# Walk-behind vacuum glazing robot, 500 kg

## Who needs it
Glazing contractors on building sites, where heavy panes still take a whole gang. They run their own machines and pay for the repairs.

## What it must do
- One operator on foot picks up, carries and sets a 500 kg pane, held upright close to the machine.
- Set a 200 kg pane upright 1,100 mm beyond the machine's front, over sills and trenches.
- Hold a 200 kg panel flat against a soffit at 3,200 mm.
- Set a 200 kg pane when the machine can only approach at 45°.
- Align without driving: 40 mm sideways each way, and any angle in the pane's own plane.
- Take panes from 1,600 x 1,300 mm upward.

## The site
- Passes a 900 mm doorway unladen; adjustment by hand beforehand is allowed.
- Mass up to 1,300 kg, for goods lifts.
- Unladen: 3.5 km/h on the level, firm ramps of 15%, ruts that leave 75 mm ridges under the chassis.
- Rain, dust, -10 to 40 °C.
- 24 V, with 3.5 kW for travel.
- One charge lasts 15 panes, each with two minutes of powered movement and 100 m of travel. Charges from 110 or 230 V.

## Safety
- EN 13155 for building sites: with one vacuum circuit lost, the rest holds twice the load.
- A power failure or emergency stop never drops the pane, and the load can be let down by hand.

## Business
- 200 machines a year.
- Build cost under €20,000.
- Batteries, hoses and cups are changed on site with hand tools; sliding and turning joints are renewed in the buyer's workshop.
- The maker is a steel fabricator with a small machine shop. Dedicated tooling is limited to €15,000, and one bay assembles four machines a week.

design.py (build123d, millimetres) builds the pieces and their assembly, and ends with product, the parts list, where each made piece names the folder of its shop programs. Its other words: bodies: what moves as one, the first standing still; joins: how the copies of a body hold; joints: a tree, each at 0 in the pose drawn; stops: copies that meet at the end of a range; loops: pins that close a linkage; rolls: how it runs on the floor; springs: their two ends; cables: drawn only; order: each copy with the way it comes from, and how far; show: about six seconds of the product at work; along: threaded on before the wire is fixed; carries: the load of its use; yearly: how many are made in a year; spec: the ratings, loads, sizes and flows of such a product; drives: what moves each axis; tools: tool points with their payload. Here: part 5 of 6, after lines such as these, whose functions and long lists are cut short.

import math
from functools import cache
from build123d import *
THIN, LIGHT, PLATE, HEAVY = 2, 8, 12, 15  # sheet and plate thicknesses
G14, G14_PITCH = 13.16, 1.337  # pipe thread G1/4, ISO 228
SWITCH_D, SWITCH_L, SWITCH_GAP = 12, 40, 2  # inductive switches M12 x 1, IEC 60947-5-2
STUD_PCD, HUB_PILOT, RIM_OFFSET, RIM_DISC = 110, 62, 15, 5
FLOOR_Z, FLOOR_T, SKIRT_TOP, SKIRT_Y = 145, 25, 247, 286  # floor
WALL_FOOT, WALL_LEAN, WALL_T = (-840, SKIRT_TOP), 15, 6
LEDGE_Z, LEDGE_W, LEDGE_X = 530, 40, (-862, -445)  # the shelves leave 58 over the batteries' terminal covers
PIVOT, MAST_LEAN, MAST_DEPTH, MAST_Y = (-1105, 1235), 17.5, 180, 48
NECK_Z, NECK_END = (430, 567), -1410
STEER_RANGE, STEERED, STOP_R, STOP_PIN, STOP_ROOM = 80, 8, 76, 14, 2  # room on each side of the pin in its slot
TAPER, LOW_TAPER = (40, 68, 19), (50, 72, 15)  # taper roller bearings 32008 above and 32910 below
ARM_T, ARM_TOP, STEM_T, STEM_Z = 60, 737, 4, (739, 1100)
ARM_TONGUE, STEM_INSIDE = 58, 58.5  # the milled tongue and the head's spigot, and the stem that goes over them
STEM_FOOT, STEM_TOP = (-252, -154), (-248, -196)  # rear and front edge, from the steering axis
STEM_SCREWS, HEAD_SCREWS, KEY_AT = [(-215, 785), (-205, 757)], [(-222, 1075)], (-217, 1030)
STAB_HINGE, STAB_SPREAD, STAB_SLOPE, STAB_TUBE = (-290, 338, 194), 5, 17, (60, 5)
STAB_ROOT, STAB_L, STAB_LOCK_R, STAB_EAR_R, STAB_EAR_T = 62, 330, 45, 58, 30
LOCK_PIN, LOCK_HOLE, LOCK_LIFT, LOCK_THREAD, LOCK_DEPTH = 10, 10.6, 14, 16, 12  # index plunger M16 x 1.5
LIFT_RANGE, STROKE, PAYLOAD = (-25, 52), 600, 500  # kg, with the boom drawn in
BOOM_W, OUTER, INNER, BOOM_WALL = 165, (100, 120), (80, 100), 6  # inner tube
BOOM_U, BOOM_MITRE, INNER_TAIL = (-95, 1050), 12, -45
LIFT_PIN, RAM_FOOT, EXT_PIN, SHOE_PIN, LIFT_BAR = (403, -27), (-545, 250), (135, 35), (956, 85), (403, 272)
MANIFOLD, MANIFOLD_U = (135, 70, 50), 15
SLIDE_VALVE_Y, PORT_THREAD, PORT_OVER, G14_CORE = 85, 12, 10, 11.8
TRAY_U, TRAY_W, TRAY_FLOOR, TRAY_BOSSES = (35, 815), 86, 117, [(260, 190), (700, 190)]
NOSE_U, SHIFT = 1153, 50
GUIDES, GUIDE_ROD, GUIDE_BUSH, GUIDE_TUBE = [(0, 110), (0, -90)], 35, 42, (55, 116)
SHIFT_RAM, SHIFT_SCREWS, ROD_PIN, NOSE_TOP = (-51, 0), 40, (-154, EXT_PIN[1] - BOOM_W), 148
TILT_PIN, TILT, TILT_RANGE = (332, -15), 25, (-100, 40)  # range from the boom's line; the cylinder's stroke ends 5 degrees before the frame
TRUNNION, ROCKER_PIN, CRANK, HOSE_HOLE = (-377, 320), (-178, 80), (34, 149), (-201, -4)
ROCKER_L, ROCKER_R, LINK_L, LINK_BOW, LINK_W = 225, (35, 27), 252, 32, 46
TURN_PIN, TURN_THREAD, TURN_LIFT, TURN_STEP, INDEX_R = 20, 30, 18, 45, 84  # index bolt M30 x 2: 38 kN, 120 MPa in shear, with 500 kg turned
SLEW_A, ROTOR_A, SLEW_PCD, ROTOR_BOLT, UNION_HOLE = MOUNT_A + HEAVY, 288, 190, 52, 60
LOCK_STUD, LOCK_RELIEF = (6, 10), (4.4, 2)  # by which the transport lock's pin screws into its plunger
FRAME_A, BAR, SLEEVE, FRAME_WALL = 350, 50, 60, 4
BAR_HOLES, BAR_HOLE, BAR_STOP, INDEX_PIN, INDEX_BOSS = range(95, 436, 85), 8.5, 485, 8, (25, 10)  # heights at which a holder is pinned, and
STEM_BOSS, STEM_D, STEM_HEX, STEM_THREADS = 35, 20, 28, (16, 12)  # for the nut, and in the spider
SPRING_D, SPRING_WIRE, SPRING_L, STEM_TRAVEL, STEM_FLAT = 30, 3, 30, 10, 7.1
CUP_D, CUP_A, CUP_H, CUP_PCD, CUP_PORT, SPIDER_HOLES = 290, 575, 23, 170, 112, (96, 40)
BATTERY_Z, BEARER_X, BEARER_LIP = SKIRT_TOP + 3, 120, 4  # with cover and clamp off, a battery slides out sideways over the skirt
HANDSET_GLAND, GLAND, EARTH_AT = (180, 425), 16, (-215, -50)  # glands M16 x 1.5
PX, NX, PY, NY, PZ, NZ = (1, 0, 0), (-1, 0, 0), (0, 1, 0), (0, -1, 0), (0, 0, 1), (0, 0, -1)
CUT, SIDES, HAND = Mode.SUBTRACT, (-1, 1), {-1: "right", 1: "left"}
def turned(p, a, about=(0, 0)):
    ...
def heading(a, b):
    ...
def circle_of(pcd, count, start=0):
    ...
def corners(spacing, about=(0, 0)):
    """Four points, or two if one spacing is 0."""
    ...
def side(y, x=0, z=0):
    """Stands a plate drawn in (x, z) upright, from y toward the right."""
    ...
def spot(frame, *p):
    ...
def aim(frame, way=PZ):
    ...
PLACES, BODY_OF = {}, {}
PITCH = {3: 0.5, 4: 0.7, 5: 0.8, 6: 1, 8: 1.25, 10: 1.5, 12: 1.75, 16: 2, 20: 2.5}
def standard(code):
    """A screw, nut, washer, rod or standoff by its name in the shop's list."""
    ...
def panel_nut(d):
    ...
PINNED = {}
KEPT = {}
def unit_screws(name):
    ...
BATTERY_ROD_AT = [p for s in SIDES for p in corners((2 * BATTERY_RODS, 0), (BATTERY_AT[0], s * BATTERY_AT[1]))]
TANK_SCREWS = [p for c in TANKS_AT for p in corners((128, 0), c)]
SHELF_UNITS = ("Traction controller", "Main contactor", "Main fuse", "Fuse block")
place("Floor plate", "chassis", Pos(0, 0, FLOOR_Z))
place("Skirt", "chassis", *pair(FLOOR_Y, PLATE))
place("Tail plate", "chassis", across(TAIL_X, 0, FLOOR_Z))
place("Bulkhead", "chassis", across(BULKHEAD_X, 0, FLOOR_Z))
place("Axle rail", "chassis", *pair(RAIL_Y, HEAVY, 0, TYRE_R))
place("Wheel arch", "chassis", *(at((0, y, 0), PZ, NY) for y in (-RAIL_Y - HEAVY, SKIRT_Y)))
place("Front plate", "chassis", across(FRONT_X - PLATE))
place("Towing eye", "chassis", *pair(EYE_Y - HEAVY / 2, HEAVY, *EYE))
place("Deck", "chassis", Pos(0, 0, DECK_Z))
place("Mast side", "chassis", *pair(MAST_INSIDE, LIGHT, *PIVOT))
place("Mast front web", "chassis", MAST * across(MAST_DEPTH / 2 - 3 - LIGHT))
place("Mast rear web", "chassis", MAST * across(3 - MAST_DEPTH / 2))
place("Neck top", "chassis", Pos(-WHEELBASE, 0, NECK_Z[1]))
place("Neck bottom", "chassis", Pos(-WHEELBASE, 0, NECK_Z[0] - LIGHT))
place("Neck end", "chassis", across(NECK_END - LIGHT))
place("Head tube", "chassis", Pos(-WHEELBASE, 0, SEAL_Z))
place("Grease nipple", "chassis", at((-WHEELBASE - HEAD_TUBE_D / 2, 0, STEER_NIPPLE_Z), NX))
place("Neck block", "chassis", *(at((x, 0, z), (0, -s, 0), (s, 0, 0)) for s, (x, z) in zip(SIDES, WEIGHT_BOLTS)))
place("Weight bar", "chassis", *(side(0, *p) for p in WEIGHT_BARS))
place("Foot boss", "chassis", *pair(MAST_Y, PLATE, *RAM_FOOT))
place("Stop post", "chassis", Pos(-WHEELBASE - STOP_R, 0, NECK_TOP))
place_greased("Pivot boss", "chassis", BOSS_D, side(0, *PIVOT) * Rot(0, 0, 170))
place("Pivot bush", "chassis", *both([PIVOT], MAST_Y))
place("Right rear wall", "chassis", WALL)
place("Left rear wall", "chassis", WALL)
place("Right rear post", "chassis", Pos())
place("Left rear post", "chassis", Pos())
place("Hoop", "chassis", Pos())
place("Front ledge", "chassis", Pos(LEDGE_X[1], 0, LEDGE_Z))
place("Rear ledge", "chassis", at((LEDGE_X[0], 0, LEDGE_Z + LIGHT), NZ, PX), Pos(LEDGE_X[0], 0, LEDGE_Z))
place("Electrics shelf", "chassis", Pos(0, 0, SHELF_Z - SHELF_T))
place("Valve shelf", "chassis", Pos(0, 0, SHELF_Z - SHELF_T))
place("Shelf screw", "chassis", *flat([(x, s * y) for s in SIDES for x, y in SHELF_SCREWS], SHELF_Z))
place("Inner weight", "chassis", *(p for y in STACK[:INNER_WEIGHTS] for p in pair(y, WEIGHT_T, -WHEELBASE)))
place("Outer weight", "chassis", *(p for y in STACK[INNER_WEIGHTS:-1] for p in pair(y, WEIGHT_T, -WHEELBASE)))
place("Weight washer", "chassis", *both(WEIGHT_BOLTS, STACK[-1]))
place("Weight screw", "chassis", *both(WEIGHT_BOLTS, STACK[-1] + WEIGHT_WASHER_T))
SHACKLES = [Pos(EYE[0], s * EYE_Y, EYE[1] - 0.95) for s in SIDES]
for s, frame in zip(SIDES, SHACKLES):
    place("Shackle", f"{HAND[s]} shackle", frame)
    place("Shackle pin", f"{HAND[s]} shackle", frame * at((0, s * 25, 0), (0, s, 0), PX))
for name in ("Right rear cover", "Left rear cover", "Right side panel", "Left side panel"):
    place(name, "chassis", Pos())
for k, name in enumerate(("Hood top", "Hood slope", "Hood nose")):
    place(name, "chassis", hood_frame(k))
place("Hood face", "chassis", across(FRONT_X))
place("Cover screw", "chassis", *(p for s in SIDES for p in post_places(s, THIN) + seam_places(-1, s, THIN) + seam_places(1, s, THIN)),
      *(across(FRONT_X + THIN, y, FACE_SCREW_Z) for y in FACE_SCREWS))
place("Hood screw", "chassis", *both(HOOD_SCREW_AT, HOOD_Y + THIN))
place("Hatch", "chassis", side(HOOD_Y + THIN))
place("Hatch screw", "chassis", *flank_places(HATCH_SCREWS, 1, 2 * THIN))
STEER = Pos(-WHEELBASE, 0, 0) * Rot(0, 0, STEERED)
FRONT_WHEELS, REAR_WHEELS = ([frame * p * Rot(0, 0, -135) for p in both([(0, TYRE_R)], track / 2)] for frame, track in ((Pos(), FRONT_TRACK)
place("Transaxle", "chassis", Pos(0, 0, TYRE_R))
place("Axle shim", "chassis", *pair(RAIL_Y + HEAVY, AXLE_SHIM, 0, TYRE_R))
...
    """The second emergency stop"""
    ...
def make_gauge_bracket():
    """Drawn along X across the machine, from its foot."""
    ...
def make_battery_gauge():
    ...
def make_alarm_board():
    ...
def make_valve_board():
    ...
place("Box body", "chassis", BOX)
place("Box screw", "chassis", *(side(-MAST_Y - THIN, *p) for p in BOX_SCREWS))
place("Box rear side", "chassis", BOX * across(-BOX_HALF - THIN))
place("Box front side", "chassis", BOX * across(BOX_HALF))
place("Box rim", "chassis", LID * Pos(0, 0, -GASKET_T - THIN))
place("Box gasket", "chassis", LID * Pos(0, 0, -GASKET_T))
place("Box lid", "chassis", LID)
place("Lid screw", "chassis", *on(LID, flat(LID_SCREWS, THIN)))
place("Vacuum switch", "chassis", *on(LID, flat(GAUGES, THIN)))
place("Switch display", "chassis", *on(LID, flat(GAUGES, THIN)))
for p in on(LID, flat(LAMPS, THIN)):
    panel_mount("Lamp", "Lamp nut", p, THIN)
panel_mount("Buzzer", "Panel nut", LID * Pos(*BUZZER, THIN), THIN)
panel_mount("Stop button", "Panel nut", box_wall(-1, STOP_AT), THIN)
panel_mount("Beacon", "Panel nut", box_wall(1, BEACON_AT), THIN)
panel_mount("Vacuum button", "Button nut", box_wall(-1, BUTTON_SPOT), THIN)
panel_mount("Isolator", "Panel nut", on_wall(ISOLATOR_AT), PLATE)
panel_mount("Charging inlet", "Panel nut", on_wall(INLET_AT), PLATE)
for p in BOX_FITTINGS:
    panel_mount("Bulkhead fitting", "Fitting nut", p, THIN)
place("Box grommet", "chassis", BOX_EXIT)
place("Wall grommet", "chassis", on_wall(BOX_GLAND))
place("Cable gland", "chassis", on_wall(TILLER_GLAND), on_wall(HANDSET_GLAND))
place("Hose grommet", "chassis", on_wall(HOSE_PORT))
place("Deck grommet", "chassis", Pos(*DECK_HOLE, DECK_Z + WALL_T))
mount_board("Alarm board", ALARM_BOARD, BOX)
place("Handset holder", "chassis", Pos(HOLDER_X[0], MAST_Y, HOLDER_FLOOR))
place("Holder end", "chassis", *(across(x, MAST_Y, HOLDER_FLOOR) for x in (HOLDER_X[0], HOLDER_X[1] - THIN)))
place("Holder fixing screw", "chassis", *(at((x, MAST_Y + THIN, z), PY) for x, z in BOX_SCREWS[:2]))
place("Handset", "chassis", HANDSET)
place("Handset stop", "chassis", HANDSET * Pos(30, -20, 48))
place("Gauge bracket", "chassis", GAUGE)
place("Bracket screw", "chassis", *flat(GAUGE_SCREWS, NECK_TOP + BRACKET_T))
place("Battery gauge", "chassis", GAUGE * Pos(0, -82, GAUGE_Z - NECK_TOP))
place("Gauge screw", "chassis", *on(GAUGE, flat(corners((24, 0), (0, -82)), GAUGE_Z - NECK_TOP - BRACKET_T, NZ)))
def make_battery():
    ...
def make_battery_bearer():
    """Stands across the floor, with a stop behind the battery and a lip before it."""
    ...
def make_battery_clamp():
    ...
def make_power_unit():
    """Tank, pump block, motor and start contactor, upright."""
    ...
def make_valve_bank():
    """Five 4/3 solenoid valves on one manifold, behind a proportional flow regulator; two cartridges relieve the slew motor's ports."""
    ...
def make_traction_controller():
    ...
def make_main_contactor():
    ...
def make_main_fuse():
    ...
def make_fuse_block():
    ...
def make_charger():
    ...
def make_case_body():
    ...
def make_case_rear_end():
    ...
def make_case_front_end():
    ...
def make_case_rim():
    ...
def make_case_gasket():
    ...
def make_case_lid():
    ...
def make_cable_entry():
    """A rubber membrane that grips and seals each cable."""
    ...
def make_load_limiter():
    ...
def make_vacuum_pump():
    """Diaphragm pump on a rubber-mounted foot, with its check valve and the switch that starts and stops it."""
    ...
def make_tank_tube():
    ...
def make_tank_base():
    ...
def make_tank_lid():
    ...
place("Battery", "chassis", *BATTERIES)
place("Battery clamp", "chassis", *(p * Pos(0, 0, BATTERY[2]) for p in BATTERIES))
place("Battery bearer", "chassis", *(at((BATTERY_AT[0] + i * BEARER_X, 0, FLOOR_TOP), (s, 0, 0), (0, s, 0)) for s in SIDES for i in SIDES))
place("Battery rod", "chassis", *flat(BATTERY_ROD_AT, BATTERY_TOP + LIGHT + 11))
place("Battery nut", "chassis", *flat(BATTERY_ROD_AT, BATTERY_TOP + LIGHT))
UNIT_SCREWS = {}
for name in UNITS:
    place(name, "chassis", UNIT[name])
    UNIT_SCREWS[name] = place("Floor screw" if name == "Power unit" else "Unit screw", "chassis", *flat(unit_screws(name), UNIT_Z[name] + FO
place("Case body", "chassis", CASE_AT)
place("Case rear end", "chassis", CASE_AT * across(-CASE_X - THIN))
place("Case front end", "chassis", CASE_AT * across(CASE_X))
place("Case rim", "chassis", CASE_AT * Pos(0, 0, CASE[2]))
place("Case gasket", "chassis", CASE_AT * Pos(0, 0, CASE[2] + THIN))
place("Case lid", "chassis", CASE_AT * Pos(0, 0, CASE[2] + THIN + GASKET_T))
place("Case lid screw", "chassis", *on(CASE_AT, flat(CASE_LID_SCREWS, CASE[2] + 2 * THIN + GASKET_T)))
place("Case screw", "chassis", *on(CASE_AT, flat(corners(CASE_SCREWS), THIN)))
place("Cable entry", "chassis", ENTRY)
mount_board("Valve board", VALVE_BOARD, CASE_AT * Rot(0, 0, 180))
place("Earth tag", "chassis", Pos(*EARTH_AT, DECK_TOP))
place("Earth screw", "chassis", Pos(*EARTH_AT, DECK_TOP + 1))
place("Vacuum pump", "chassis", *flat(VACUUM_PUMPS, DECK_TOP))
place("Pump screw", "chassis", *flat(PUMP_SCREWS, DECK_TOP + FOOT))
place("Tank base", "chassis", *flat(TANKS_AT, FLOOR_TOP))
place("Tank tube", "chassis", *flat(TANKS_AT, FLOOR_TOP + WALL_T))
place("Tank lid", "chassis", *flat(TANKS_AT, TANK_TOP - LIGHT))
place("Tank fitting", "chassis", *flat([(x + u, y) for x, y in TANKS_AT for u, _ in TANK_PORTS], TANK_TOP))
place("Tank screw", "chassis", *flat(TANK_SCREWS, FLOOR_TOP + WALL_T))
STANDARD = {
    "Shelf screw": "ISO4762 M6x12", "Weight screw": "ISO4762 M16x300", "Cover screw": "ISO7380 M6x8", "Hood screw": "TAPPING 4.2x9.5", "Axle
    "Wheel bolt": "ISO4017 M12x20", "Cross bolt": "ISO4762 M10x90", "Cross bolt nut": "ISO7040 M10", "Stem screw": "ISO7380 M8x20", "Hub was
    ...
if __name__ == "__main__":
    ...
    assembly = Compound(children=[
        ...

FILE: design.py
        *[p * make_beam_plug() for p in PLACES["Beam plug"]],  # Beam plug
        *[p * make_cup_bar() for p in PLACES["Cup bar"]],  # Cup bar
        *[p * make_middle_bar() for p in PLACES["Middle bar"]],  # Middle bar
        *[p * make_cross_sleeve() for p in PLACES["Cross sleeve"]],  # Cross sleeve
        *[p * make_bar_socket() for p in PLACES["Bar socket"]],  # Bar socket
        *[p * make_clamp_boss() for p in PLACES["Sleeve boss"]],  # Sleeve boss
        *[p * make_star_knob() for p in PLACES["Star knob"]],  # Star knob
        *[p * make_holder_sleeve() for p in PLACES["Holder sleeve"]],  # Holder sleeve
        *[p * make_clamp_boss() for p in PLACES["Holder boss"]],  # Holder boss
        *[p * make_holder_knob() for p in PLACES["Holder knob"]],  # Holder knob
        *[p * make_index_boss() for p in PLACES["Index boss"]],  # Index boss
        *[p * make_holder_plunger_body() for p in PLACES["Holder plunger body"]],  # Holder plunger body
        *[p * make_holder_plunger() for p in PLACES["Holder plunger"]],  # Holder plunger
        *[p * standard(STANDARD["Bar stop screw"]) for p in PLACES["Bar stop screw"]],  # Bar stop screw
        *[p * make_stem_boss() for p in PLACES["Stem boss"]],  # Stem boss
        *[p * make_stem_bush() for p in PLACES["Stem bush"]],  # Stem bush
        *[p * make_cup_stem() for p in PLACES["Cup stem"]],  # Cup stem
        *[p * make_stem_spring() for p in PLACES["Stem spring"]],  # Stem spring
        *[p * standard(STANDARD["Stem washer"]) for p in PLACES["Stem washer"]],  # Stem washer
        *[p * standard(STANDARD["Stem nut"]) for p in PLACES["Stem nut"]],  # Stem nut
        *[p * make_cup_spider() for p in PLACES["Cup spider"]],  # Cup spider
        *[p * make_suction_cup() for p in PLACES["Suction cup"]],  # Suction cup
        *[p * standard(STANDARD["Cup screw"]) for p in PLACES["Cup screw"]],  # Cup screw
        *[p * make_tube_fitting() for p in PLACES["Cup fitting"]],  # Cup fitting
        *[p * standard(STANDARD["Guide screw"]) for p in PLACES["Guide screw"]],  # Guide screw
        *[p * make_hose_strap() for p in PLACES["Hose strap"]],  # Hose strap
        *[p * make_distributor() for p in PLACES["Distributor"]],  # Distributor
        *[p * standard(STANDARD["Distributor screw"]) for p in PLACES["Distributor screw"]],  # Distributor screw
        PLACES["Panel"][0] * make_panel(),  # Panel-1
        PLACES["Box body"][0] * make_box_body(),  # Box body-1
        *[p * standard(STANDARD["Box screw"]) for p in PLACES["Box screw"]],  # Box screw
        PLACES["Box rear side"][0] * make_box_rear_side(),  # Box rear side-1
        PLACES["Box front side"][0] * make_box_front_side(),  # Box front side-1
        PLACES["Box rim"][0] * make_box_rim(),  # Box rim-1
        PLACES["Box gasket"][0] * make_box_gasket(),  # Box gasket-1
        PLACES["Box lid"][0] * make_box_lid(),  # Box lid-1
        *[p * standard(STANDARD["Lid screw"]) for p in PLACES["Lid screw"]],  # Lid screw
        *[p * make_vacuum_switch() for p in PLACES["Vacuum switch"]],  # Vacuum switch
        *[p * make_switch_display() for p in PLACES["Switch display"]],  # Switch display
        *[p * make_lamp() for p in PLACES["Lamp"]],  # Lamp
        *[p * panel_nut(12) for p in PLACES["Lamp nut"]],  # Lamp nut
        PLACES["Buzzer"][0] * make_buzzer(),  # Buzzer-1
        *[p * panel_nut(22) for p in PLACES["Panel nut"]],  # Panel nut
        PLACES["Stop button"][0] * make_stop_button(),  # Stop button-1
        PLACES["Beacon"][0] * make_beacon(),  # Beacon-1
        PLACES["Isolator"][0] * make_isolator(),  # Isolator-1
        PLACES["Charging inlet"][0] * make_charging_inlet(),  # Charging inlet-1
        *[p * make_bulkhead_fitting() for p in PLACES["Bulkhead fitting"]],  # Bulkhead fitting
        *[p * panel_nut(14) for p in PLACES["Fitting nut"]],  # Fitting nut
        PLACES["Vacuum button"][0] * make_vacuum_button(),  # Vacuum button-1
        PLACES["Button nut"][0] * panel_nut(19),  # Button nut-1
        PLACES["Box grommet"][0] * grommet(34, THIN),  # Box grommet-1
        PLACES["Wall grommet"][0] * grommet(34, PLATE),  # Wall grommet-1
        *[p * make_cable_gland() for p in PLACES["Cable gland"]],  # Cable gland
        PLACES["Hose grommet"][0] * grommet(70, PLATE),  # Hose grommet-1
        PLACES["Deck grommet"][0] * grommet(60, WALL_T),  # Deck grommet-1
        PLACES["Alarm board"][0] * make_alarm_board(),  # Alarm board-1
        *[p * standard(STANDARD["Standoff"]) for p in PLACES["Standoff"]],  # Standoff
        *[p * standard(STANDARD["Board screw"]) for p in PLACES["Board screw"]],  # Board screw
        PLACES["Valve board"][0] * make_valve_board(),  # Valve board-1
        PLACES["Handset holder"][0] * make_handset_holder(),  # Handset holder-1
        *[p * standard(STANDARD["Holder fixing screw"]) for p in PLACES["Holder fixing screw"]],  # Holder fixing screw
        *[p * make_holder_end() for p in PLACES["Holder end"]],  # Holder end
        PLACES["Handset"][0] * make_handset(),  # Handset-1
        PLACES["Handset stop"][0] * make_handset_stop(),  # Handset stop-1
        PLACES["Gauge bracket"][0] * make_gauge_bracket(),  # Gauge bracket-1
        *[p * standard(STANDARD["Bracket screw"]) for p in PLACES["Bracket screw"]],  # Bracket screw
        PLACES["Battery gauge"][0] * make_battery_gauge(),  # Battery gauge-1
        *[p * standard(STANDARD["Gauge screw"]) for p in PLACES["Gauge screw"]],  # Gauge screw
        *[p * make_battery() for p in PLACES["Battery"]],  # Battery
        *[p * make_battery_clamp() for p in PLACES["Battery clamp"]],  # Battery clamp
        *[p * make_battery_bearer() for p in PLACES["Battery bearer"]],  # Battery bearer
        *[p * standard(STANDARD["Battery rod"]) for p in PLACES["Battery rod"]],  # Battery rod
        *[p * standard(STANDARD["Battery nut"]) for p in PLACES["Battery nut"]],  # Battery nut
        PLACES["Traction controller"][0] * make_traction_controller(),  # Traction controller-1
        *[p * standard(STANDARD["Unit screw"]) for p in PLACES["Unit screw"]],  # Unit screw
        PLACES["Main contactor"][0] * make_main_contactor(),  # Main contactor-1
        PLACES["Main fuse"][0] * make_main_fuse(),  # Main fuse-1
        PLACES["Fuse block"][0] * make_fuse_block(),  # Fuse block-1
        PLACES["Valve bank"][0] * make_valve_bank(),  # Valve bank-1
        PLACES["Charger"][0] * make_charger(),  # Charger-1
        PLACES["Load limiter"][0] * make_load_limiter(),  # Load limiter-1
        PLACES["Case body"][0] * make_case_body(),  # Case body-1
        PLACES["Case rear end"][0] * make_case_rear_end(),  # Case rear end-1
        PLACES["Case front end"][0] * make_case_front_end(),  # Case front end-1
        PLACES["Case rim"][0] * make_case_rim(),  # Case rim-1
        PLACES["Case gasket"][0] * make_case_gasket(),  # Case gasket-1
        PLACES["Case lid"][0] * make_case_lid(),  # Case lid-1
        PLACES["Cable entry"][0] * make_cable_entry(),  # Cable entry-1
        *[p * standard(STANDARD["Case lid screw"]) for p in PLACES["Case lid screw"]],  # Case lid screw
        *[p * standard(STANDARD["Case screw"]) for p in PLACES["Case screw"]],  # Case screw
        PLACES["Power unit"][0] * make_power_unit(),  # Power unit-1
        *[p * standard(STANDARD["Floor screw"]) for p in PLACES["Floor screw"]],  # Floor screw
        PLACES["Earth tag"][0] * make_earth_tag(),  # Earth tag-1
        PLACES["Earth screw"][0] * standard(STANDARD["Earth screw"]),  # Earth screw-1
        *[p * make_vacuum_pump() for p in PLACES["Vacuum pump"]],  # Vacuum pump
        *[p * standard(STANDARD["Pump screw"]) for p in PLACES["Pump screw"]],  # Pump screw
        *[p * make_tank_base() for p in PLACES["Tank base"]],  # Tank base
        *[p * make_tank_tube() for p in PLACES["Tank tube"]],  # Tank tube
        *[p * make_tank_lid() for p in PLACES["Tank lid"]],  # Tank lid
        *[p * make_tube_fitting() for p in PLACES["Tank fitting"]],  # Tank fitting
        *[p * standard(STANDARD["Tank screw"]) for p in PLACES["Tank screw"]],  # Tank screw
    ])

# ---------------------------------------------------------------- pieces
S355, S235, DC01, PIN_STEEL, BRONZE, ACETAL = "structural steel S355", "mild steel S235", "steel DC01", "alloy steel 42CrMo4", "phosphor bronze", "acetal (POM)"
PURPLE, ZINC, BLACK, BLACK_PLASTIC = "#8c2484 paint", "zinc steel", "#1c1c1e paint", "black plastic"
PIECES = {name: {"bought": code, "finish": ZINC} for name, code in STANDARD.items()}
PIECES["Hood screw"]["finish"] = PURPLE


def made(material, finish, names):
    for name in names.split(", "):
        PIECES[name] = {"folder": name.lower().replace(" ", "_"), "material": material, "finish": finish}

def bought(unit, *parts):
    """parts: name, finish, material, grams, and the threads if it has any."""
    for name, finish, material, grams, *threads in parts:
        PIECES[name] = {"bought": unit, "finish": finish, "material": material, "grams": grams, **({"threads": threads[0]} if threads else {})}


def threads(d, starts, way, length, male=False, pitch=None):
    return [{"male": male, "d": d, "pitch": pitch or PITCH[d], "from": list(p), "to": [round(a + length * b, 3) for a, b in zip(p, way)]} for p in starts]


def at_z(points, z):
    return [(round(p[0], 3), round(p[1], 3), z) for p in points]


def pad_threads(where):
    return threads(6, [spot(where, *p, 0) for p in VALVE_SCREWS], aim(where, NZ), 12)


ORIGIN = [(0, 0, 0)]


def pipe(length=9, male=True, start=ORIGIN, way=NZ):
    return threads(G14, start, way, length, male, G14_PITCH)


def fine(d, length, male=True):
    return threads(d, ORIGIN, NZ if male else PZ, length, male, 1)


made(S355, PURPLE, "Floor plate, Skirt, Tail plate, Bulkhead, Axle rail, Front plate, Towing eye, Deck, Mast side, Mast front web, Mast rear web, Neck top, Neck bottom, Neck end, Head tube, "
     "Neck block, Weight bar, Foot boss, Stop post, Pivot boss, Right rear wall, Left rear wall, Front ledge, Rear ledge, Battery bearer, Axle post, Stub axle, Steering spindle, Steering hub, Stop plate, Tiller arm, "
     "Upper lug, Lower lug, Stabiliser root, Stabiliser arm, Roller cheek, Roller bridge, Outer boom, Boom cap, Heel plate, Heel ring, Lift lug, Lifting bar, Shoe lug, Side pad plate, Top pad plate, Tray boss, Inner boom, "
     "Nose plate, Guide tube, Chain bracket, Back plate, Right end plate, Left end plate, Cheek, Left cheek, Cheek gusset, Rocker plate, Rocker boss, Curved link, Link spacer, Carrier side, "
     "Carrier face, Index tongue, Lower tongue, Kingpin boss, Upper yoke, Lower yoke, Yoke gusset, Slew mount, Lock sleeve, Rotor plate")
made(S235, PURPLE, "Right rear post, Left rear post, Hoop, Wheel arch")
made(DC01, PURPLE, "Right rear cover, Left rear cover, Right side panel, Left side panel, Hood top, Hood slope, Hood nose, Hood face, Hatch")
made(DC01, BLACK, "Chain tray, Box body, Box rear side, Box front side, Box rim, Box lid, Handset holder, Holder end, Gauge bracket, Case body, Case rear end, Case front end, Case rim, Case lid")
made(S235, BLACK, "Stem side, Stem web, Holder sleeve, Holder boss, Index boss, Stem boss, Tank tube, Tank base, Tank lid, Dust cap")
made(S235, ZINC, "Electrics shelf, Valve shelf, Outer weight, Inner weight, Battery clamp, Keeper plate, Pin keeper, Weight washer, Small washer, Link washer, Guide washer, Tilt washer, Hub spacer, Roller sleeve, Axle shim")
made(S355, ZINC, "Stabiliser pad, Stabiliser ear, Frame rib, Main beam, Cup bar, Middle bar, Cross sleeve, Bar socket, Sleeve boss")
made("steel C45", ZINC, "Rear hub")
made(PIN_STEEL, ZINC, "Stabiliser pin, Boom pin, Shoe pin, Extension pin, Fork pin, Lift pin, Foot pin, Rod pin, Tilt pin, Kingpin, Trunnion cap, Cup stem, Lock pin")
made(PIN_STEEL, "chrome", "Guide rod, Link pin")
made(BRONZE, "bronze", "Pivot bush, Guide bush, Rocker bush, Kingpin bush, Boom shoe, Wear puck")
made(ACETAL, "#ece4d0 plastic", "Stabiliser roller, Wear pad")
made("aluminium 6061-T6", BLACK, "Vacuum manifold, Cup spider")
made("stainless steel 304", "stainless steel", "Stem spring, Pad shim")
made("FR4", "green", "Alarm board, Valve board")

STEEL, ALU, GREY = "steel", "aluminium", "#9a9ca0 paint"
bought("wheel 16x6.50-8, 10 ply, 4 x 110, 850 kg at 6 km/h", ("Tyre", "black rubber", "rubber", 6500), ("Rim", "#b9bcc0 paint", STEEL, 3600), ("Tyre valve", "black rubber", "rubber", 12))
bought("differential transaxle with motor 24 V 3.5 kW, gearbox 32:1 and spring-applied brake", ("Transaxle", BLACK, STEEL, 58000),
       ("Drive hub", ZINC, STEEL, 3200, threads(12, at_z(circle_of(STUD_PCD, 4), RIM_OFFSET), NZ, 12)))
bought("taper roller bearing 32008", ("Bearing cone", STEEL, STEEL, 170), ("Bearing cup", STEEL, STEEL, 100))
bought("taper roller bearing 32910", ("Lower bearing cone", STEEL, STEEL, 125), ("Lower bearing cup", STEEL, STEEL, 65))
PIECES.update({name: {"bought": "BEARING 6205"} for name in ("Hub inner ring", "Hub outer ring")})
bought("steel-backed PTFE plain bush 25 x 28 x 12", ("Link bush", "tin", STEEL, 11))
bought("steel-backed PTFE flanged plain bush 20 x 23 x 16.5", ("Stem bush", "tin", STEEL, 15))
bought("radial shaft seal DIN 3760 AS 60 x 72 x 8, NBR", ("Steering seal", "black rubber", "NBR", 20))
bought("spring cotter DIN 11024, 4 mm R-clip", ("Stabiliser clip", ZINC, "spring steel", 16))
bought("self-locking shaft nut KMK8", ("Lock nut", ZINC, STEEL, 100, threads(TAPER[0], ORIGIN, PZ, 11, pitch=1.5)))
bought("tiller head 24 V with butterfly throttle and belly button", ("Tiller head", "#3a3b3f plastic", "PA6-GF30", 1700,
       [t for s in SIDES for t in threads(8, [(x - sum(STEM_TOP) / 2, s * ARM_TONGUE / 2, z - STEM_Z[1]) for x, z in HEAD_SCREWS], (0, -s, 0), 20)]),
       ("Throttle", "#e09a3c plastic", "PA6", 30), ("Belly button", "#6e2a26 plastic", "PA6", 60))
bought("key switch 24 V 5 A", ("Key switch", "chrome", "zinc", 60, fine(19, 12)))
bought("dee shackle 16", ("Shackle", ZINC, STEEL, 330, threads(16, [(0, -25, 0)], PY, 14) + threads(16, [(0, 25, 0)], NY, 14)), ("Shackle pin", "#c42a30 paint", STEEL, 110, threads(16, [(0, 0, -50)], PZ, 14, True)))
bought("spring index plunger M16x1.5 with T-handle and rest position", ("Plunger body", "brass", STEEL, 85, threads(LOCK_THREAD, ORIGIN, NZ, HEAVY, True, 1.5)),
       ("Stabiliser plunger", BLACK, STEEL, 75))
bought("spring bolt M16x1.5 with T-handle and rest position, its pin tapped M6", ("Transport plunger body", "brass", STEEL, 85, threads(LOCK_THREAD, ORIGIN, NZ, HEAVY, True, 1.5)),
       ("Transport plunger", BLACK, STEEL, 72, threads(LOCK_STUD[0], [(0, 0, -PLUNGER_REACH)], PZ, LOCK_STUD[1] + 2)))
bought("spring index bolt M30x2 with T-handle, hardened pin 20 mm", ("Turn plunger body", "brass", STEEL, 260, threads(TURN_THREAD, ORIGIN, NZ, HEAVY, True, 2)), ("Turn plunger", BLACK, STEEL, 270))
bought("spring index plunger M16x1.5 with knob, hardened pin 8 mm", ("Holder plunger body", "brass", STEEL, 35, threads(LOCK_THREAD, ORIGIN, NZ, INDEX_BOSS[1] + FRAME_WALL, True, 1.5)), ("Holder plunger", BLACK, STEEL, 30))
bought("hydraulic cylinder 60/35 x 525, 21 MPa, eyes with PTFE-lined bushes, with built-in stroke sensor 4-20 mA",
       ("Lift barrel", BLACK, STEEL, 9400, pad_threads(LIFT_VALVE_AT) + [t for port, way in PRESSURE_PORTS for t in pipe(10, False, [port], way)]), ("Lift rod", "chrome", STEEL, 6200))
bought("hydraulic cylinder 45/30 x 600, 21 MPa, with built-in stroke sensor 4-20 mA", ("Extension barrel", BLACK, STEEL, 6400, pad_threads(EXT_VALVE_AT)), ("Extension rod", "chrome", STEEL, 4900))
bought("hydraulic cylinder 40/25 x 100, 21 MPa, fed through its rod", ("Shift barrel", BLACK, STEEL, 1750), ("Shift rod", "chrome", STEEL, 900, threads(16, [(0, 0, ROD_THREAD[1])], NZ, ROD_THREAD[1] - ROD_THREAD[0], True)))
bought("two-way banjo block for a 20 mm stem, with seals and double pilot check valve, 21 MPa", ("Port block", BLACK, STEEL, 540))
bought("trunnion hydraulic cylinder 60/28 x 326 with stop tube, 21 MPa, eye with PTFE-lined bush, with built-in stroke sensor 4-20 mA",
       ("Tilt barrel", BLACK, STEEL, 7400, pad_threads(TILT_VALVE_AT)), ("Tilt rod", "chrome", STEEL, 3100))
bought("double counterbalance valve G1/4 with manual release, 21 MPa", ("Holding valve", ZINC, STEEL, 1300))
bought("drag chain 44 x 50, R100, pitch 66, with tapped steel end brackets", ("Drag chain", BLACK_PLASTIC, "PA6-GF30", 1500, threads(6, at_z(CHAIN_SCREWS, BOOM_W + NOSE_TOP + LIGHT), PZ, 11)),
       ("Chain anchor", BLACK_PLASTIC, "PA6-GF30", 450, threads(6, at_z(ANCHOR_SCREWS, TRAY_FLOOR + THIN), PZ, 8)), ("Chain pin", "#e8c25a plastic", "PA6", 1))
bought("swivel elbow G1/4", ("Brass elbow", "brass", "brass", 110, pipe() + pipe(start=[(0, -38, SLIDE_VALVE_Y - MANIFOLD[1] / 2)], way=NY)))
bought("hand slide valve 3/2 G1/4", ("Slide valve", BLACK, ALU, 120, pipe(12, False) + pipe(12, False, [(0, 0, -94)], PZ)))
bought("quick coupling G1/4 for 8 mm hose", ("Hose coupling", "#3d8fd0 paint", "brass", 60, pipe()))
bought("push-in fitting G1/4 for 8 mm tube", *((name, "chrome", "brass", 18, pipe(7)) for name in ("Cup fitting", "Tank fitting")))
bought("vacuum filter G1/4", ("Vacuum filter", BLACK_PLASTIC, "PA6", 70, pipe()), ("Filter bowl", "#d8d8dc plastic", "PC", 20))
bought("vacuum gauge 40 mm G1/4", ("Vacuum gauge", "chrome", STEEL, 90, pipe()))
bought("grease nipple M6", ("Grease nipple", ZINC, STEEL, 4, threads(6, ORIGIN, NZ, 5, True)))
bought("worm slew drive 62:1 with orbital motor 32 cm3", ("Slew housing", PURPLE, "ductile iron", 6500, threads(10, at_z(SLEW_SCREWS, 0), PZ, 22)), ("Slew motor", BLACK, STEEL, 2100),
       ("Slew ring", STEEL, STEEL, 5500, threads(12, at_z(ROTOR_SCREWS, ROTOR_A - SLEW_A), NZ, 24)))
bought("two-passage vacuum rotary union", ("Union stator", "chrome", ALU, 260), ("Union rotor", STEEL, STEEL, 700))
bought("push-in rubber buffer 16 x 5, soft", ("Union buffer", "black rubber", "rubber", 2))
bought("star knob DIN 6336 M10x70", ("Star knob", BLACK_PLASTIC, "PA6", 85, threads(10, ORIGIN, NZ, KNOB_L, True)))
bought("star knob DIN 6336 M10x20", ("Holder knob", BLACK_PLASTIC, "PA6", 45, threads(10, ORIGIN, NZ, HOLDER_KNOB_L, True)))
bought("twin clamp for two 10 mm hoses", ("Hose clamp", BLACK_PLASTIC, "PP", 12))
bought("tube plug 50 x 50", ("Beam plug", BLACK_PLASTIC, "LDPE", 12))
bought("vacuum cup 290 mm, NBR on aluminium", ("Suction cup", "#232325 rubber", ALU, 2100, threads(8, at_z(circle_of(CUP_PCD, 4, 45), 0), PZ, 13) + pipe(10, False, [(0, CUP_PORT, 0)], PZ)))
bought("hook and loop strap 20 mm", ("Hose strap", "#2468c0 fabric", "fabric", 4))
bought("push-in manifold, 8 mm, one in and three out", ("Distributor", "chrome", ALU, 60))
bought("sintered stone panel 1450 x 1320 x 9", ("Panel", "#6a5e58 paint", "stone", 42000))
bought("digital vacuum switch 24 V, 30 x 30, PNP output", ("Vacuum switch", "#d0d2d4 plastic", "ABS", 45), ("Switch display", BLACK_PLASTIC, "PC", 2))
bought("LED indicator lamp 6 to 24 V 0.5 W", ("Lamp", "#a8323a plastic", "PC", 10, fine(12, 12)))
bought("flashing buzzer 6 to 24 V 1 W", ("Buzzer", "#8c2c38 plastic", "PC", 25, fine(22, 14)))
bought("emergency stop button 24 V 10 A", ("Stop button", "#d0242a plastic", "PA6", 55, fine(22, 14)))
bought("amber LED beacon 6 to 24 V 3 W", ("Beacon", "#f08018 plastic", "PC", 110, fine(22, 12)))
bought("battery isolator 250 A", ("Isolator", "#d0242a plastic", "PA6", 420, fine(22, 18)))
bought("cable gland M16x1.5 for 5 to 10 mm", ("Cable gland", BLACK_PLASTIC, "PA6", 8, threads(GLAND, ORIGIN, NZ, PLATE, True, 1.5)))
bought("earth ring terminal M6, serrated", ("Earth tag", "tin", "copper", 3))
bought("push-in elbow M5 for 4 mm tube", ("Sensing elbow", "brass", "brass", 6, threads(5, ORIGIN, NZ, 4, True)))
bought("inclination sensor 24 V, 4-20 mA, IP67", ("Angle sensor", BLACK_PLASTIC, "PA6", 45))
bought("pressure sensor G1/4, 25 MPa, 24 V, 4-20 mA", ("Pressure sensor", "stainless steel", STEEL, 80, pipe()))
bought("inductive switch M12x1, 24 V, range 4 mm, normally open, IP67", *((name, "chrome", "brass", 25, threads(SWITCH_D, ORIGIN, PZ, SWITCH_L, True, 1)) for name in ("Stabiliser switch", "Turn switch")))
bought("load moment limiter 24 V 5 W with sounder, six analogue and five switch inputs, eight relay contacts", ("Load limiter", ALU, ALU, 400))
bought("latching push button 19 mm, two poles, 24 V 3 A", ("Vacuum button", "chrome", STEEL, 25, fine(19, 12)))
bought("closed-cell EPDM foam gasket 3 mm", ("Box gasket", "black rubber", "EPDM foam", 4), ("Case gasket", "black rubber", "EPDM foam", 4))
bought("membrane cable entry grommet 63 x 2, 21 ways, IP65", ("Cable entry", "black rubber", "rubber", 25))
bought("sealed charging inlet 250 V 10 A with earth and fuse", ("Charging inlet", BLACK_PLASTIC, "PA6 V0", 40, fine(22, 18)))
bought("bulkhead push-in fitting for 8 mm tube", ("Bulkhead fitting", "chrome", "brass", 25, fine(14, 14)))
for name, d in (("Key switch nut", 19), ("Button nut", 19), ("Lamp nut", 12), ("Panel nut", 22), ("Fitting nut", 14)):
    bought(f"panel nut M{d}x1", (name, ZINC, "brass", 6, fine(d, 4, False)))
bought("sensor lock nut M12x1", ("Switch nut", "chrome", "brass", 6, fine(SWITCH_D, 4, False)))
for name, size in (("Box grommet", "34 x 2"), ("Wall grommet", "34 x 12"), ("Hose grommet", "70 x 12"), ("Deck grommet", "60 x 6")):
    bought(f"grommet {size}", (name, "black rubber", "rubber", 8))
bought("wired handset 24 V: five toggle switches, enabling button, speed knob 0-10 V and emergency stop", ("Handset", ALU, ALU, 700), ("Handset stop", "#d0242a plastic", "PA6", 30))
bought("battery gauge 24 V", ("Battery gauge", BLACK_PLASTIC, "ABS", 50, threads(4, at_z(corners((24, 0)), 0), PZ, 10)))
bought("sealed lead-acid battery 12 V 100 Ah, group 27, with terminal covers", ("Battery", "#2a2a2c plastic", "ABS", 30000))
bought("hydraulic power unit 24 V 2 kW, 6 litres, relief 20 MPa, with start contactor", ("Power unit", GREY, STEEL, 24000))
bought("valve bank, five 4/3 solenoid valves 24 V 30 W with flow restrictors and manual overrides, proportional flow regulator 20 W with ramp, cross-port relief 8 MPa", ("Valve bank", GREY, STEEL, 15000))
bought("traction controller 24 V 250 A with brake output, creep, inhibit and forward inhibit inputs", ("Traction controller", ALU, ALU, 2400))
bought("main contactor 24 V 250 A", ("Main contactor", BLACK_PLASTIC, "PA6", 650))
bought("fuse 250 A in holder", ("Main fuse", BLACK_PLASTIC, "PA6", 150))
bought("fuse and terminal block with negative bus, six blade fuses 5 to 20 A", ("Fuse block", BLACK_PLASTIC, "PA6", 120))
bought("charger 110-240 V to 24 V 15 A", ("Charger", ALU, ALU, 2300))
bought("vacuum pump 24 V 60 W with check valve and its own vacuum switch", ("Vacuum pump", GREY, ALU, 2200))
PIECES["Panel"]["prop"] = True
PIECES["Stabiliser clip"]["flexible"] = True

# Threads by which made pieces and rods screw together
PIECES["Cup stem"]["threads"] = threads(STEM_THREADS[0], [(0, 0, STEM_TAIL)], PZ, 25, True) + threads(STEM_THREADS[1], [(0, 0, STEM_TIP)], NZ, HEAVY - 0.5, True)
PIECES["Lock pin"]["threads"] = threads(LOCK_STUD[0], [(0, 0, LOCK_STUD[1])], NZ, LOCK_STUD[1] - LOCK_RELIEF[1], True)
PIECES["Cup spider"]["threads"] = threads(STEM_THREADS[1], ORIGIN, PZ, HEAVY)
PIECES["Floor plate"]["threads"] = threads(8, at_z(BATTERY_ROD_AT + TANK_SCREWS + unit_screws("Power unit"), 0), PZ, FLOOR_T)


# ---------------------------------------------------------------- joins
def copies(names):
    """'Skirt, Cheek-1' gives both skirts and the one cheek."""
    if isinstance(names, list):
        return names
    return [c for name in names.split(", ") for c in ([f"{name}-{k + 1}" for k in range(len(PLACES[name]))] if name in PLACES else [name])]

def place_of(copy):
    name, number = copy.rsplit("-", 1)
    return PLACES[name][int(number) - 1]


def every(kind, first, second):
    return [[a, b, kind] for a in copies(first) for b in copies(second)]


def in_turn(kind, many, few):
    """Shares the first copies out evenly among the second."""
    many, few = copies(many), copies(few)
    return [[a, few[k * len(few) // len(many)], kind] for k, a in enumerate(many)]


JOINS = [  # MAG fillets, but TIG on the hood, the control box, the board's case and the handset's holder; the neck's and the bars' seams are chamfered, and dressed flush under the weights
    *every("weld", "Floor plate", "Skirt, Tail plate, Bulkhead, Mast side, Battery bearer"), *every("weld", "Skirt", "Tail plate, Bulkhead, Hoop"),
    *every("weld", "Axle rail", "Bulkhead, Front plate, Deck"), *in_turn("weld", "Wheel arch", "Axle rail"), *every("weld", "Deck", "Bulkhead"), *every("weld", "Towing eye", "Front plate"),
    *every("weld", "Mast side", "Bulkhead, Mast front web, Mast rear web, Neck top, Neck bottom, Neck end, Neck block, Weight bar, Pivot boss-1"), *in_turn("weld", "Foot boss", "Mast side"),
    *every("weld", "Head tube", "Neck top, Neck bottom"), *every("weld", "Stop post", "Neck top"),
    *in_turn("weld", "Right rear wall, Left rear wall", "Mast side"), *in_turn("weld", "Right rear post, Left rear post", "Right rear wall, Left rear wall"),
    *in_turn("weld", "Right rear post, Left rear post", "Skirt"), *every("weld", "Front ledge", "Hoop"),
    *in_turn("weld", "Rear ledge", "Right rear wall, Left rear wall"), *in_turn("weld", "Rear ledge", "Mast side"),
    *every("weld", "Hood slope", "Hood top, Hood nose"), *every("weld", "Hood face", "Hood nose"),
    *every("weld", "Axle post", "Steering spindle, Stub axle"),  # all round, with legs of 8
    *every("weld", "Steering hub", "Stop plate, Tiller arm"), *every("weld", "Stem side", "Stem web"),
    *(j for name in ("Upper lug", "Lower lug", "Stabiliser arm") for j in in_turn("weld", name, "Stabiliser root")),
    *in_turn("weld", "Stabiliser ear", "Stabiliser pad"), *in_turn("weld", "Roller cheek", "Roller bridge"), *in_turn("weld", "Roller cheek-1, Roller cheek-3", "Stabiliser arm"),
    *every("weld", "Outer boom", "Boom cap, Heel plate, Lift lug, Shoe lug, Tray boss"), *in_turn("weld", "Heel ring", "Heel plate"), *every("weld", "Lifting bar", "Lift lug"),
    *every("weld", "Nose plate", "Inner boom, Guide tube, Chain bracket"),
    *every("weld", "Back plate", "Right end plate, Left end plate, Cheek, Left cheek, Cheek gusset"), *in_turn("weld", "Cheek gusset", "Cheek, Left cheek"),
    *every("weld", "Rocker plate", "Rocker boss"), *every("weld", "Curved link", "Link spacer"),
    *every("weld", "Carrier side", "Pivot boss-2, Carrier face"), *every("weld", "Index tongue, Lower tongue", "Carrier face, Kingpin boss"),
    *every("weld", "Slew mount", "Upper yoke, Lower yoke, Yoke gusset, Lock sleeve"), *in_turn("weld", "Yoke gusset", "Lower yoke, Upper yoke"),
    *every("weld", "Main beam", "Frame rib, Middle bar"), *every("weld", "Frame rib", "Middle bar"),
    *(j for name in ("Cup bar", "Bar socket", "Sleeve boss") for j in in_turn("weld", name, "Cross sleeve")), *in_turn("weld", "Cup bar", "Bar socket"),
    *(j for name in ("Holder boss", "Index boss", "Stem boss") for j in in_turn("weld", name, "Holder sleeve")),
    *every("weld", "Box body, Box rim", "Box rear side, Box front side"), *every("weld", "Box rim", "Box body"), *every("weld", "Holder end", "Handset holder"),
    *every("weld", "Case body, Case rim", "Case rear end, Case front end"), *every("weld", "Case rim", "Case body"),
    *in_turn("weld", "Tank base", "Tank tube"), *in_turn("weld", "Tank lid", "Tank tube"),
    *in_turn("press", "Pivot bush", "Pivot boss"), *every("press", "Bearing cup, Lower bearing cup, Steering seal", "Head tube"), *in_turn("press", "Hub outer ring", "Rear hub"),
    *every("press", "Guide bush-1, Guide bush-3", "Guide tube-1"), *every("press", "Guide bush-2, Guide bush-4", "Guide tube-2"),
    *in_turn("press", "Rocker bush", "Rocker boss"), *in_turn("press", "Link bush", "Curved link"), *in_turn("press", "Kingpin bush", "Kingpin boss"),
    *in_turn("press", "Union buffer", "Frame rib"), *in_turn("press", "Stem bush", "Stem boss"),
    *in_turn("press", "Wear pad", "Inner boom"), *in_turn("press", "Cable entry", "Case front end"), *in_turn("press", "Beam plug", "Main beam"), *in_turn("press", "Standoff", "Box body, Case body"),
    *in_turn("snap", "Vacuum switch", "Box lid"), *in_turn("tie", "Hose strap", "Cup bar-2, Cup bar-1, Middle bar-2, Middle bar-1, Cup bar-4, Cup bar-3"),
    *in_turn("clamp", "Stabiliser clip", "Stabiliser pin"), *in_turn("rests", "Handset", "Handset holder")]

# ---------------------------------------------------------------- joints
def hinge(name, base, moves, where, axis, span=None, **more):
    return {"name": name, "type": "hinge", "on": base, "moves": moves, "at": spot(where, 0, 0, 0), "axis": list(axis), **({"range": list(span)} if span else {}), **more}


def slide(name, base, moves, where, axis, span, **more):
    return {**hinge(name, base, moves, where, axis, span, **more), "type": "slide"}


def stroke(size, now):
    return [round(size["shortest"] - now, 3), round(size["longest"] - now, 3)]


def stops(joint, span, first, second):
    return [{"joint": joint, "at": end, "between": [first, second]} for end in span]


def swing(angle_at, span, now):
    """The range of a link that follows a driven joint."""
    angles = [angle_at(a) - angle_at(now) for a in range(span[0], span[1] + 1)]
    return math.floor(min(angles)), math.ceil(max(angles))


RAM_SWING = swing(lambda a: heading(RAM_FOOT, turned(LIFT_PIN, a, PIVOT)), LIFT_RANGE, 0)
ROCKER_SWING = swing(lambda a: heading(ROCKER_PIN, rocker_tip(a)), TILT_RANGE, TILT)
LINK_SWING = swing(lambda a: heading(rocker_tip(a), turned(CRANK, a)) - heading(ROCKER_PIN, rocker_tip(a)), TILT_RANGE, TILT)
TRUNNION_SWING = swing(lambda a: heading(TRUNNION, rocker_tip(a)), TILT_RANGE, TILT)
LIFT_STROKE, TILT_STROKE = stroke(LIFT_RAM, lift_length(0)), stroke(TILT_RAM, tilt_length(TILT))
STEER_SPAN = (-STEER_RANGE - STEERED, STEER_RANGE - STEERED)
FOLD = {s: sorted((0, s * (90 + STAB_SPREAD))) for s in SIDES}
JOINTS = [
    *(hinge(f"front {HAND[s]} wheel", "chassis", f"front {HAND[s]} wheel", p, PY) for s, p in zip(SIDES, FRONT_WHEELS)),
    hinge("steering", "chassis", "steering", STEER * Pos(0, 0, NECK_Z[1]), PZ, STEER_SPAN),
    *(hinge(f"rear {HAND[s]} wheel", "steering", f"rear {HAND[s]} wheel", p, aim(STEER, PY)) for s, p in zip(SIDES, REAR_WHEELS)),
    hinge("lift", "chassis", "boom", BOOM, NY, LIFT_RANGE),
    hinge("lift cylinder swing", "chassis", "lift barrel", LIFT_FRAME, NY, RAM_SWING),
    slide("lift cylinder stroke", "lift barrel", "lift rod", LIFT_FRAME * Pos(0, 0, LIFT_RAM["end"]), aim(LIFT_FRAME), LIFT_STROKE),
    slide("extension", "boom", "nose", BOOM * Pos(BOOM_U[1], 0, BOOM_W), PX, (0, STROKE)),
    slide("side shift", "nose", "carriage", NOSE * side(0, *GUIDES[0]), PY, (-SHIFT, SHIFT)),
    hinge("tilt", "carriage", "carrier", TILT_AT, NY, [a - TILT for a in TILT_RANGE]),
    hinge("rocker", "carriage", "rocker", ROCKER, NY, ROCKER_SWING),
    hinge("link", "rocker", "link", LINK, NY, LINK_SWING),
    hinge("tilt cylinder swing", "carriage", "tilt barrel", TILT_FRAME, NY, TRUNNION_SWING),
    slide("tilt cylinder stroke", "tilt barrel", "tilt rod", TILT_FRAME, aim(TILT_FRAME), TILT_STROKE),
    hinge("side turn", "carrier", "yoke", KING, aim(KING), (-90, 90), after={"turn lock": TURN_LIFT}, holds_by=["Turn plunger-1", "Index tongue-1"]),
    slide("turn lock", "yoke", "turn lock", TURN_LOCK, aim(KING), (0, TURN_LIFT), holds_by="hand"),
    *(hinge(f"{HAND[s]} shackle", "chassis", f"{HAND[s]} shackle", p, PY, slack=True) for s, p in zip(SIDES, SHACKLES)),
    slide("transport lock", "yoke", "transport lock", FRAME_LOCK, aim(FRAME_LOCK), (-LOCK_LIFT, 0), holds_by=["Transport plunger-1", "Transport plunger body-1"]),
    hinge("rotation", "yoke", "frame", HUB * Pos(0, 0, ROTOR_A), aim(HUB))]
STOPS = [*stops("steering", STEER_SPAN, "Stop plate-1", "Stop post-1"), *stops("extension", (0, STROKE), "Extension rod-1", "Extension barrel-1"),
         *stops("side shift", (-SHIFT, SHIFT), "Shift rod-1", "Shift barrel-1"), *stops("turn lock", (0, TURN_LIFT), "Turn plunger-1", "Turn plunger body-1"),
         *stops("tilt", [a - TILT for a in TILT_RANGE], "Tilt rod-1", "Tilt barrel-1"), *stops("transport lock", (-LOCK_LIFT, 0), "Transport plunger-1", "Transport plunger body-1")]
for k, (s, frame) in enumerate(zip(SIDES, STABS), 1):
    arm, lock = f"{HAND[s]} stabiliser", f"{HAND[s]} lock"
    JOINTS += [hinge(arm, "chassis", arm, frame, PZ, FOLD[s], after={lock: LOCK_LIFT}, holds_by=[f"Stabiliser plunger-{k}", f"Stabiliser ear-{k}"]),
               slide(lock, arm, lock, frame * Pos(STAB_LOCK_R, 0, STAB_HEIGHT), PZ, (0, LOCK_LIFT)),
               hinge(f"{HAND[s]} roller", arm, f"{HAND[s]} roller", frame * Pos(ROLLER_X, 0, -ROLLER_DROP), aim(frame, PX))]
    STOPS += stops(lock, (0, LOCK_LIFT), f"Stabiliser plunger-{k}", f"Plunger body-{k}") + stops(arm, FOLD[s], f"Stabiliser root-{k}", f"Stabiliser ear-{k}")
SPRINGS = []
for n, stem in enumerate(PLACES["Cup stem"], 1):  # each cup gives a little when it meets the pane
    JOINTS.append(slide(f"cup {n}", "frame", f"cup {n}", stem, aim(stem), (-STEM_TRAVEL, 0)))
    STOPS += stops(f"cup {n}", [0], f"Stem washer-{n}", f"Stem bush-{2 * n - 1}") + stops(f"cup {n}", [-STEM_TRAVEL], f"Cup stem-{n}", f"Stem bush-{2 * n}")
    SPRINGS.append({"copy": f"Stem spring-{n}", "from": ["frame", spot(stem, 0, 0, SLEEVE / 2)], "to": [f"cup {n}", spot(stem, 0, 0, STEM_SHOULDER)]})
LOOPS = [{"between": ["lift rod", "boom"], "at": spot(BOOM * side(0, *LIFT_PIN), 0, 0, 0), "axis": list(PY)},
         {"between": ["link", "carrier"], "at": spot(LINK, LINK_L, 0, 0), "axis": list(PY)},
         {"between": ["tilt rod", "rocker"], "at": spot(LINK, 0, 0, 0), "axis": list(PY)}]

# Load chart, on level ground: 500 kg drawn in, 375 kg at half stroke, 250 kg extended; the weights hold 1.25 times each, with the pane upright at its furthest.
# With the head turned aside the chart is 250 kg at every stroke, which keeps each front wheel under its 850 kg.
# The load limiter weighs the load from the pressures on both sides of the lift piston, the strokes of lift, extension and tilt, and the boom's slope.
# It holds that weight to the chart however the pane lies, so a pane that it lets up flat may be stood upright. Its rules:
#   Over the chart it sounds, inhibits travel, and opens LIFT_UP, BOOM_OUT and the tilt that would carry the pane outward. BOOM_IN is always live, and so is LIFT_DOWN,
#     to set the load down, but for a boom above 10 degrees whose tipping moment is at the chart's.
#   It opens LIFT_DOWN at -25 degrees and LIFT_UP at 52, by the lift cylinder's stroke: the piston never lands, and the pressures stay true.
#   The turn switch closes only with the head straight, and a stabiliser's only with its arm on and spread. With the head turned, over 50 kg on the cups and either
#     stabiliser's switch open, LIFT_UP is opened from 10 degrees up, and above that travel is inhibited. With the head turned, TILT_DOWN ends at -70 degrees.
#   With over 50 kg on the cups it holds travel to 0.8 km/h and 0.4 m/s2, and opens LIFT_UP, BOOM_OUT and both tilts unless both circuits have their vacuum.
#   With that load it also stops travel forward, but not in reverse, from a downward slope that tipping tests set; the chassis' slope is the boom's, less the boom's angle by the lift's stroke.
#   A signal outside 4 to 20 mA counts as an overload. Without power, the boom is let down by hand at its holding valve and the valve bank.
# The tilt ends on its cylinder's own stops; lift and tilt give the pane over 180 degrees, floor to ceiling.
# Cylinders are rated at 18 MPa, on the rod side where they pull, and peak at the relief's 20 MPa; their holding valves are the brakes, as its worm is the slew drive's.
# Rotation peaks at its cross-port relief's 8 MPa. Speeds are those with the knob turned up, and travel's that without a load.
# Lift is rated with the boom level (15 kN m at its lowest), tilt wherever the pane can stand upright (4.1 kN m tilted right up); one figure for each
DRIVES = [
    *({"joint": f"front {HAND[s]} wheel", "by": ["Transaxle-1", f"Drive hub-{k}"], "rated": 280, "peak": 480, "speed": 310, "brake": True} for k, s in enumerate(SIDES, 1)),
    {"joint": "lift", "by": ["Lift barrel-1", "Lift rod-1"], "rated": 20000, "peak": 22200, "speed": 4, "brake": True},
    {"joint": "extension", "by": ["Extension barrel-1", "Extension rod-1"], "rated": 15900, "peak": 17700, "speed": 50, "brake": True},
    {"joint": "side shift", "by": ["Shift barrel-1", "Shift rod-1"], "rated": 13800, "peak": 15300, "speed": 15, "brake": True},
    {"joint": "tilt", "by": ["Tilt barrel-1", "Tilt rod-1"], "rated": 5100, "peak": 5650, "speed": 6, "brake": True},
    {"joint": "rotation", "by": ["Slew housing-1", "Slew ring-1"], "rated": 600, "peak": 860, "speed": 9, "brake": True}]


# ---------------------------------------------------------------- order of assembly
def put(names, way=None, travel=80):
    """Copies that don't touch each other: they come along their own z, from a direction, or "in" from their own flank."""
    by_way = {}
    for c in copies(names):
        where = None if c.startswith("@") else place_of(c)
        heading_ = aim(where) if way is None else (PY if where.position.Y > 0 else NY) if way == "in" else way
        by_way.setdefault(tuple(heading_), []).append(c)
    return [{"put": group_, "from": list(w), "travel": travel} for w, group_ in by_way.items()]


def one_by_one(names, way=None, travel=80):
    return [step for c in copies(names) for step in put([c], way, travel)]


def unit(names, way, travel):
    """The parts of one bought unit."""
    return [{"put": copies(names), "from": list(way), "travel": travel}]


def group(name, first, *steps):
    return [{"group": name, "steps": [{"put": copies(first)}, *(s for part in steps for s in part)]}]


def fit_pin(copy, travel=170):
    return put([copy], None, travel) + [step for parts in (*KEPT.get(copy, ()), *PINNED[copy]) for step in put(parts, None, 30)]


def nth(name, k, each=1):
    return [f"{name}-{k * each + j + 1}" for j in range(each)]


def fit_wheel(k):
    out = aim(PLACES["Rim"][k])
    return unit(nth("Tyre", k) + nth("Rim", k) + nth("Tyre valve", k), out, 200) + put(nth("Wheel bolt", k, 4), out, 90)


def fit_valve(k):
    return put(nth("Holding valve", k), None, 40) + put(nth("Valve screw", k, len(VALVE_SCREWS)), None, 50)


A_WAY, B_WAY = aim(HUB), aim(HUB, PY)
A_BACK, B_DOWN = aim(HUB, NZ), aim(HUB, NY)
ORDER = [
    {"put": ["Floor plate-1"]}, *put("Battery bearer", PZ), *put("Tail plate", NX), *put("Bulkhead", PX), *put("Skirt", "in"),
    *group("mast", "Mast side-1", put("Mast front web, Mast rear web, Neck block", PY, 100), put("Mast side-2", PY), put("Pivot boss-1", NY, 120), put("Neck top", NX, 450), put("Neck bottom", NZ),
           put("Neck end", NX), put("Head tube", PZ, 200), put("Stop post", PZ), put("Weight bar", NY, 330), put("Foot boss", "in")),
    *put("@mast", PZ, 300), *put("Axle rail", PX), *put("Wheel arch", "in"), *put("Front plate", PX), *put("Towing eye", PX), *put("Deck", PZ),
    *put("Right rear wall", NY, 300), *put("Left rear wall", PY, 300), *put("Rear ledge", PX, 100), *put("Right rear post", NY, 260), *put("Left rear post", PY, 260), *put("Hoop", PZ, 560), *put("Front ledge", PX, 60),

    *put("Pivot bush-1, Pivot bush-2"), *unit("Lower bearing cup, Lower bearing cone", NZ, 80), *put("Steering seal", NZ), *put("Bearing cup", PZ),
    *unit("Transaxle, Drive hub", NZ, 320), *put("Axle shim", NZ, 120), *put("Axle screw", None, 35),
    *group("rear axle", "Axle post", put("Stub axle"), put("Steering spindle", PZ)),
    *put("@rear axle", NZ, 280), *put("Bearing cone", PZ, 100), *put("Dust cap"), *put("Lock nut"),
    *(s for k in (0, 1) for s in (
        *group(f"hub {k + 1}", nth("Rear hub", k), unit([f"Hub inner ring-{2 * k + 1}", f"Hub outer ring-{2 * k + 1}"], aim(REAR_WHEELS[k], NZ), 30), put(nth("Hub spacer", k)),
               unit([f"Hub inner ring-{2 * k + 2}", f"Hub outer ring-{2 * k + 2}"], aim(REAR_WHEELS[k]), 30)),
        *put(f"@hub {k + 1}", aim(REAR_WHEELS[k]), 110))),
    *put("Hub washer"), *put("Hub nut"), *(s for k in range(4) for s in fit_wheel(k)),
    *group("tiller arm", "Steering hub", put("Stop plate", NZ), put("Tiller arm", PZ)), *put("@tiller arm", PZ, 60), *put("Cross bolt", None, 110), *put("Cross bolt nut"),
    *group("stem", "Stem side-1", put("Stem web", aim(STEER, PY)), put("Stem side-2", aim(STEER, PY)), put("Key switch"), put("Key switch nut", None, 23)), *put("@stem", PZ, 90),
    *unit("Tiller head, Throttle, Belly button", PZ, 60), *put("Stem screw"),
    *put("Gauge bracket", NY), *put("Bracket screw", None, 20), *put("Battery gauge"), *put("Gauge screw", None, 15),
    *group("lift cylinder", "Lift barrel, Lift rod", fit_valve(0)), *put("@lift cylinder", aim(LIFT_FRAME), 620), *fit_pin("Foot pin-1", 135), *put("Pressure sensor", None, 20),
    *put("Battery rod", PZ, 650), *put("Power unit", PZ, 620), *put("Floor screw", None, 30),
    *(s for k in (0, 1) for s in (*group(f"tank {k + 1}", nth("Tank tube", k), put(nth("Tank base", k), NZ), put(nth("Tank lid", k)), put(nth("Tank fitting", k, 2))), *put(f"@tank {k + 1}", PZ, 620))),
    *put("Tank screw", None, 30), *put("Stabiliser switch", "in", 40), *put("Switch nut-1, Switch nut-2", None, 13),
    *put("Vacuum pump, Charger, Load limiter, Deck grommet, Earth tag", PZ), *put("Pump screw, Earth screw", None, 20), *put(UNIT_SCREWS["Charger"] + UNIT_SCREWS["Load limiter"], None, 20),
    *group("electrics", "Electrics shelf", put("Traction controller, Main contactor, Main fuse, Fuse block", PZ, 100), put([c for name in SHELF_UNITS for c in UNIT_SCREWS[name]], None, 110),
           group("case", "Case body", put("Case rear end", NX), put("Case front end", PX), put("Case rim"), put(nth("Standoff", 1, 6), NZ, 20), put("Cable entry", None, 20)),
           put("@case", PZ, 100), put("Case screw", None, 100), put("Valve board", PZ, 100), put(nth("Board screw", 1, 6), None, 100), one_by_one("Case gasket, Case lid", None, 20), put("Case lid screw", None, 20)),
    *group("valves", "Valve shelf", put("Valve bank"), put(UNIT_SCREWS["Valve bank"], None, 150)),
    *({"put": copies(c), "path": [[0, 0, 10], [-30, 0, 0], [0, 0, 260]]} for c in ("@electrics", "@valves")),
    *put([c for c in copies("Shelf screw") if place_of(c).position.X < LEDGE_X[1]], None, 300),
    {"put": [c for c in copies("Shelf screw") if place_of(c).position.X == LEDGE_X[1]], "path": [[0, 0, 110], [-36, 0, 0], [0, 0, 150]]},
    *({"put": nth(name, k, each), "path": [[0, 0, rise], [0, s * 260, 0]]} for name, each, rise in (("Battery", 1, BEARER_LIP + 1), ("Battery clamp", 1, 22), ("Battery nut", 2, 14)) for k, s in enumerate(SIDES)),
    *put("Isolator, Charging inlet", None, 80), *put("Panel nut-4, Panel nut-5", None, 70), *put("Wall grommet, Cable gland, Hose grommet", None, 20),
    *one_by_one("Inner weight, Outer weight", "in", 240), *put("Weight washer"), *put("Weight screw", None, 320),
    *put("Right rear cover", NY, 320), *put("Left rear cover", PY, 320),
    *group("hood", "Hood top", put("Hood slope", PX), put("Hood nose", PX), put("Hood face", PX)), *put("Right side panel", NY, 200), *put("Left side panel", PY, 200), *put("@hood", (0.6, 0, 0.8), 400),
    *put("Hatch", PY, 20), *put("Cover screw, Hood screw, Hatch screw", None, 20), *put("Shackle", NZ), *put("Shackle pin"),
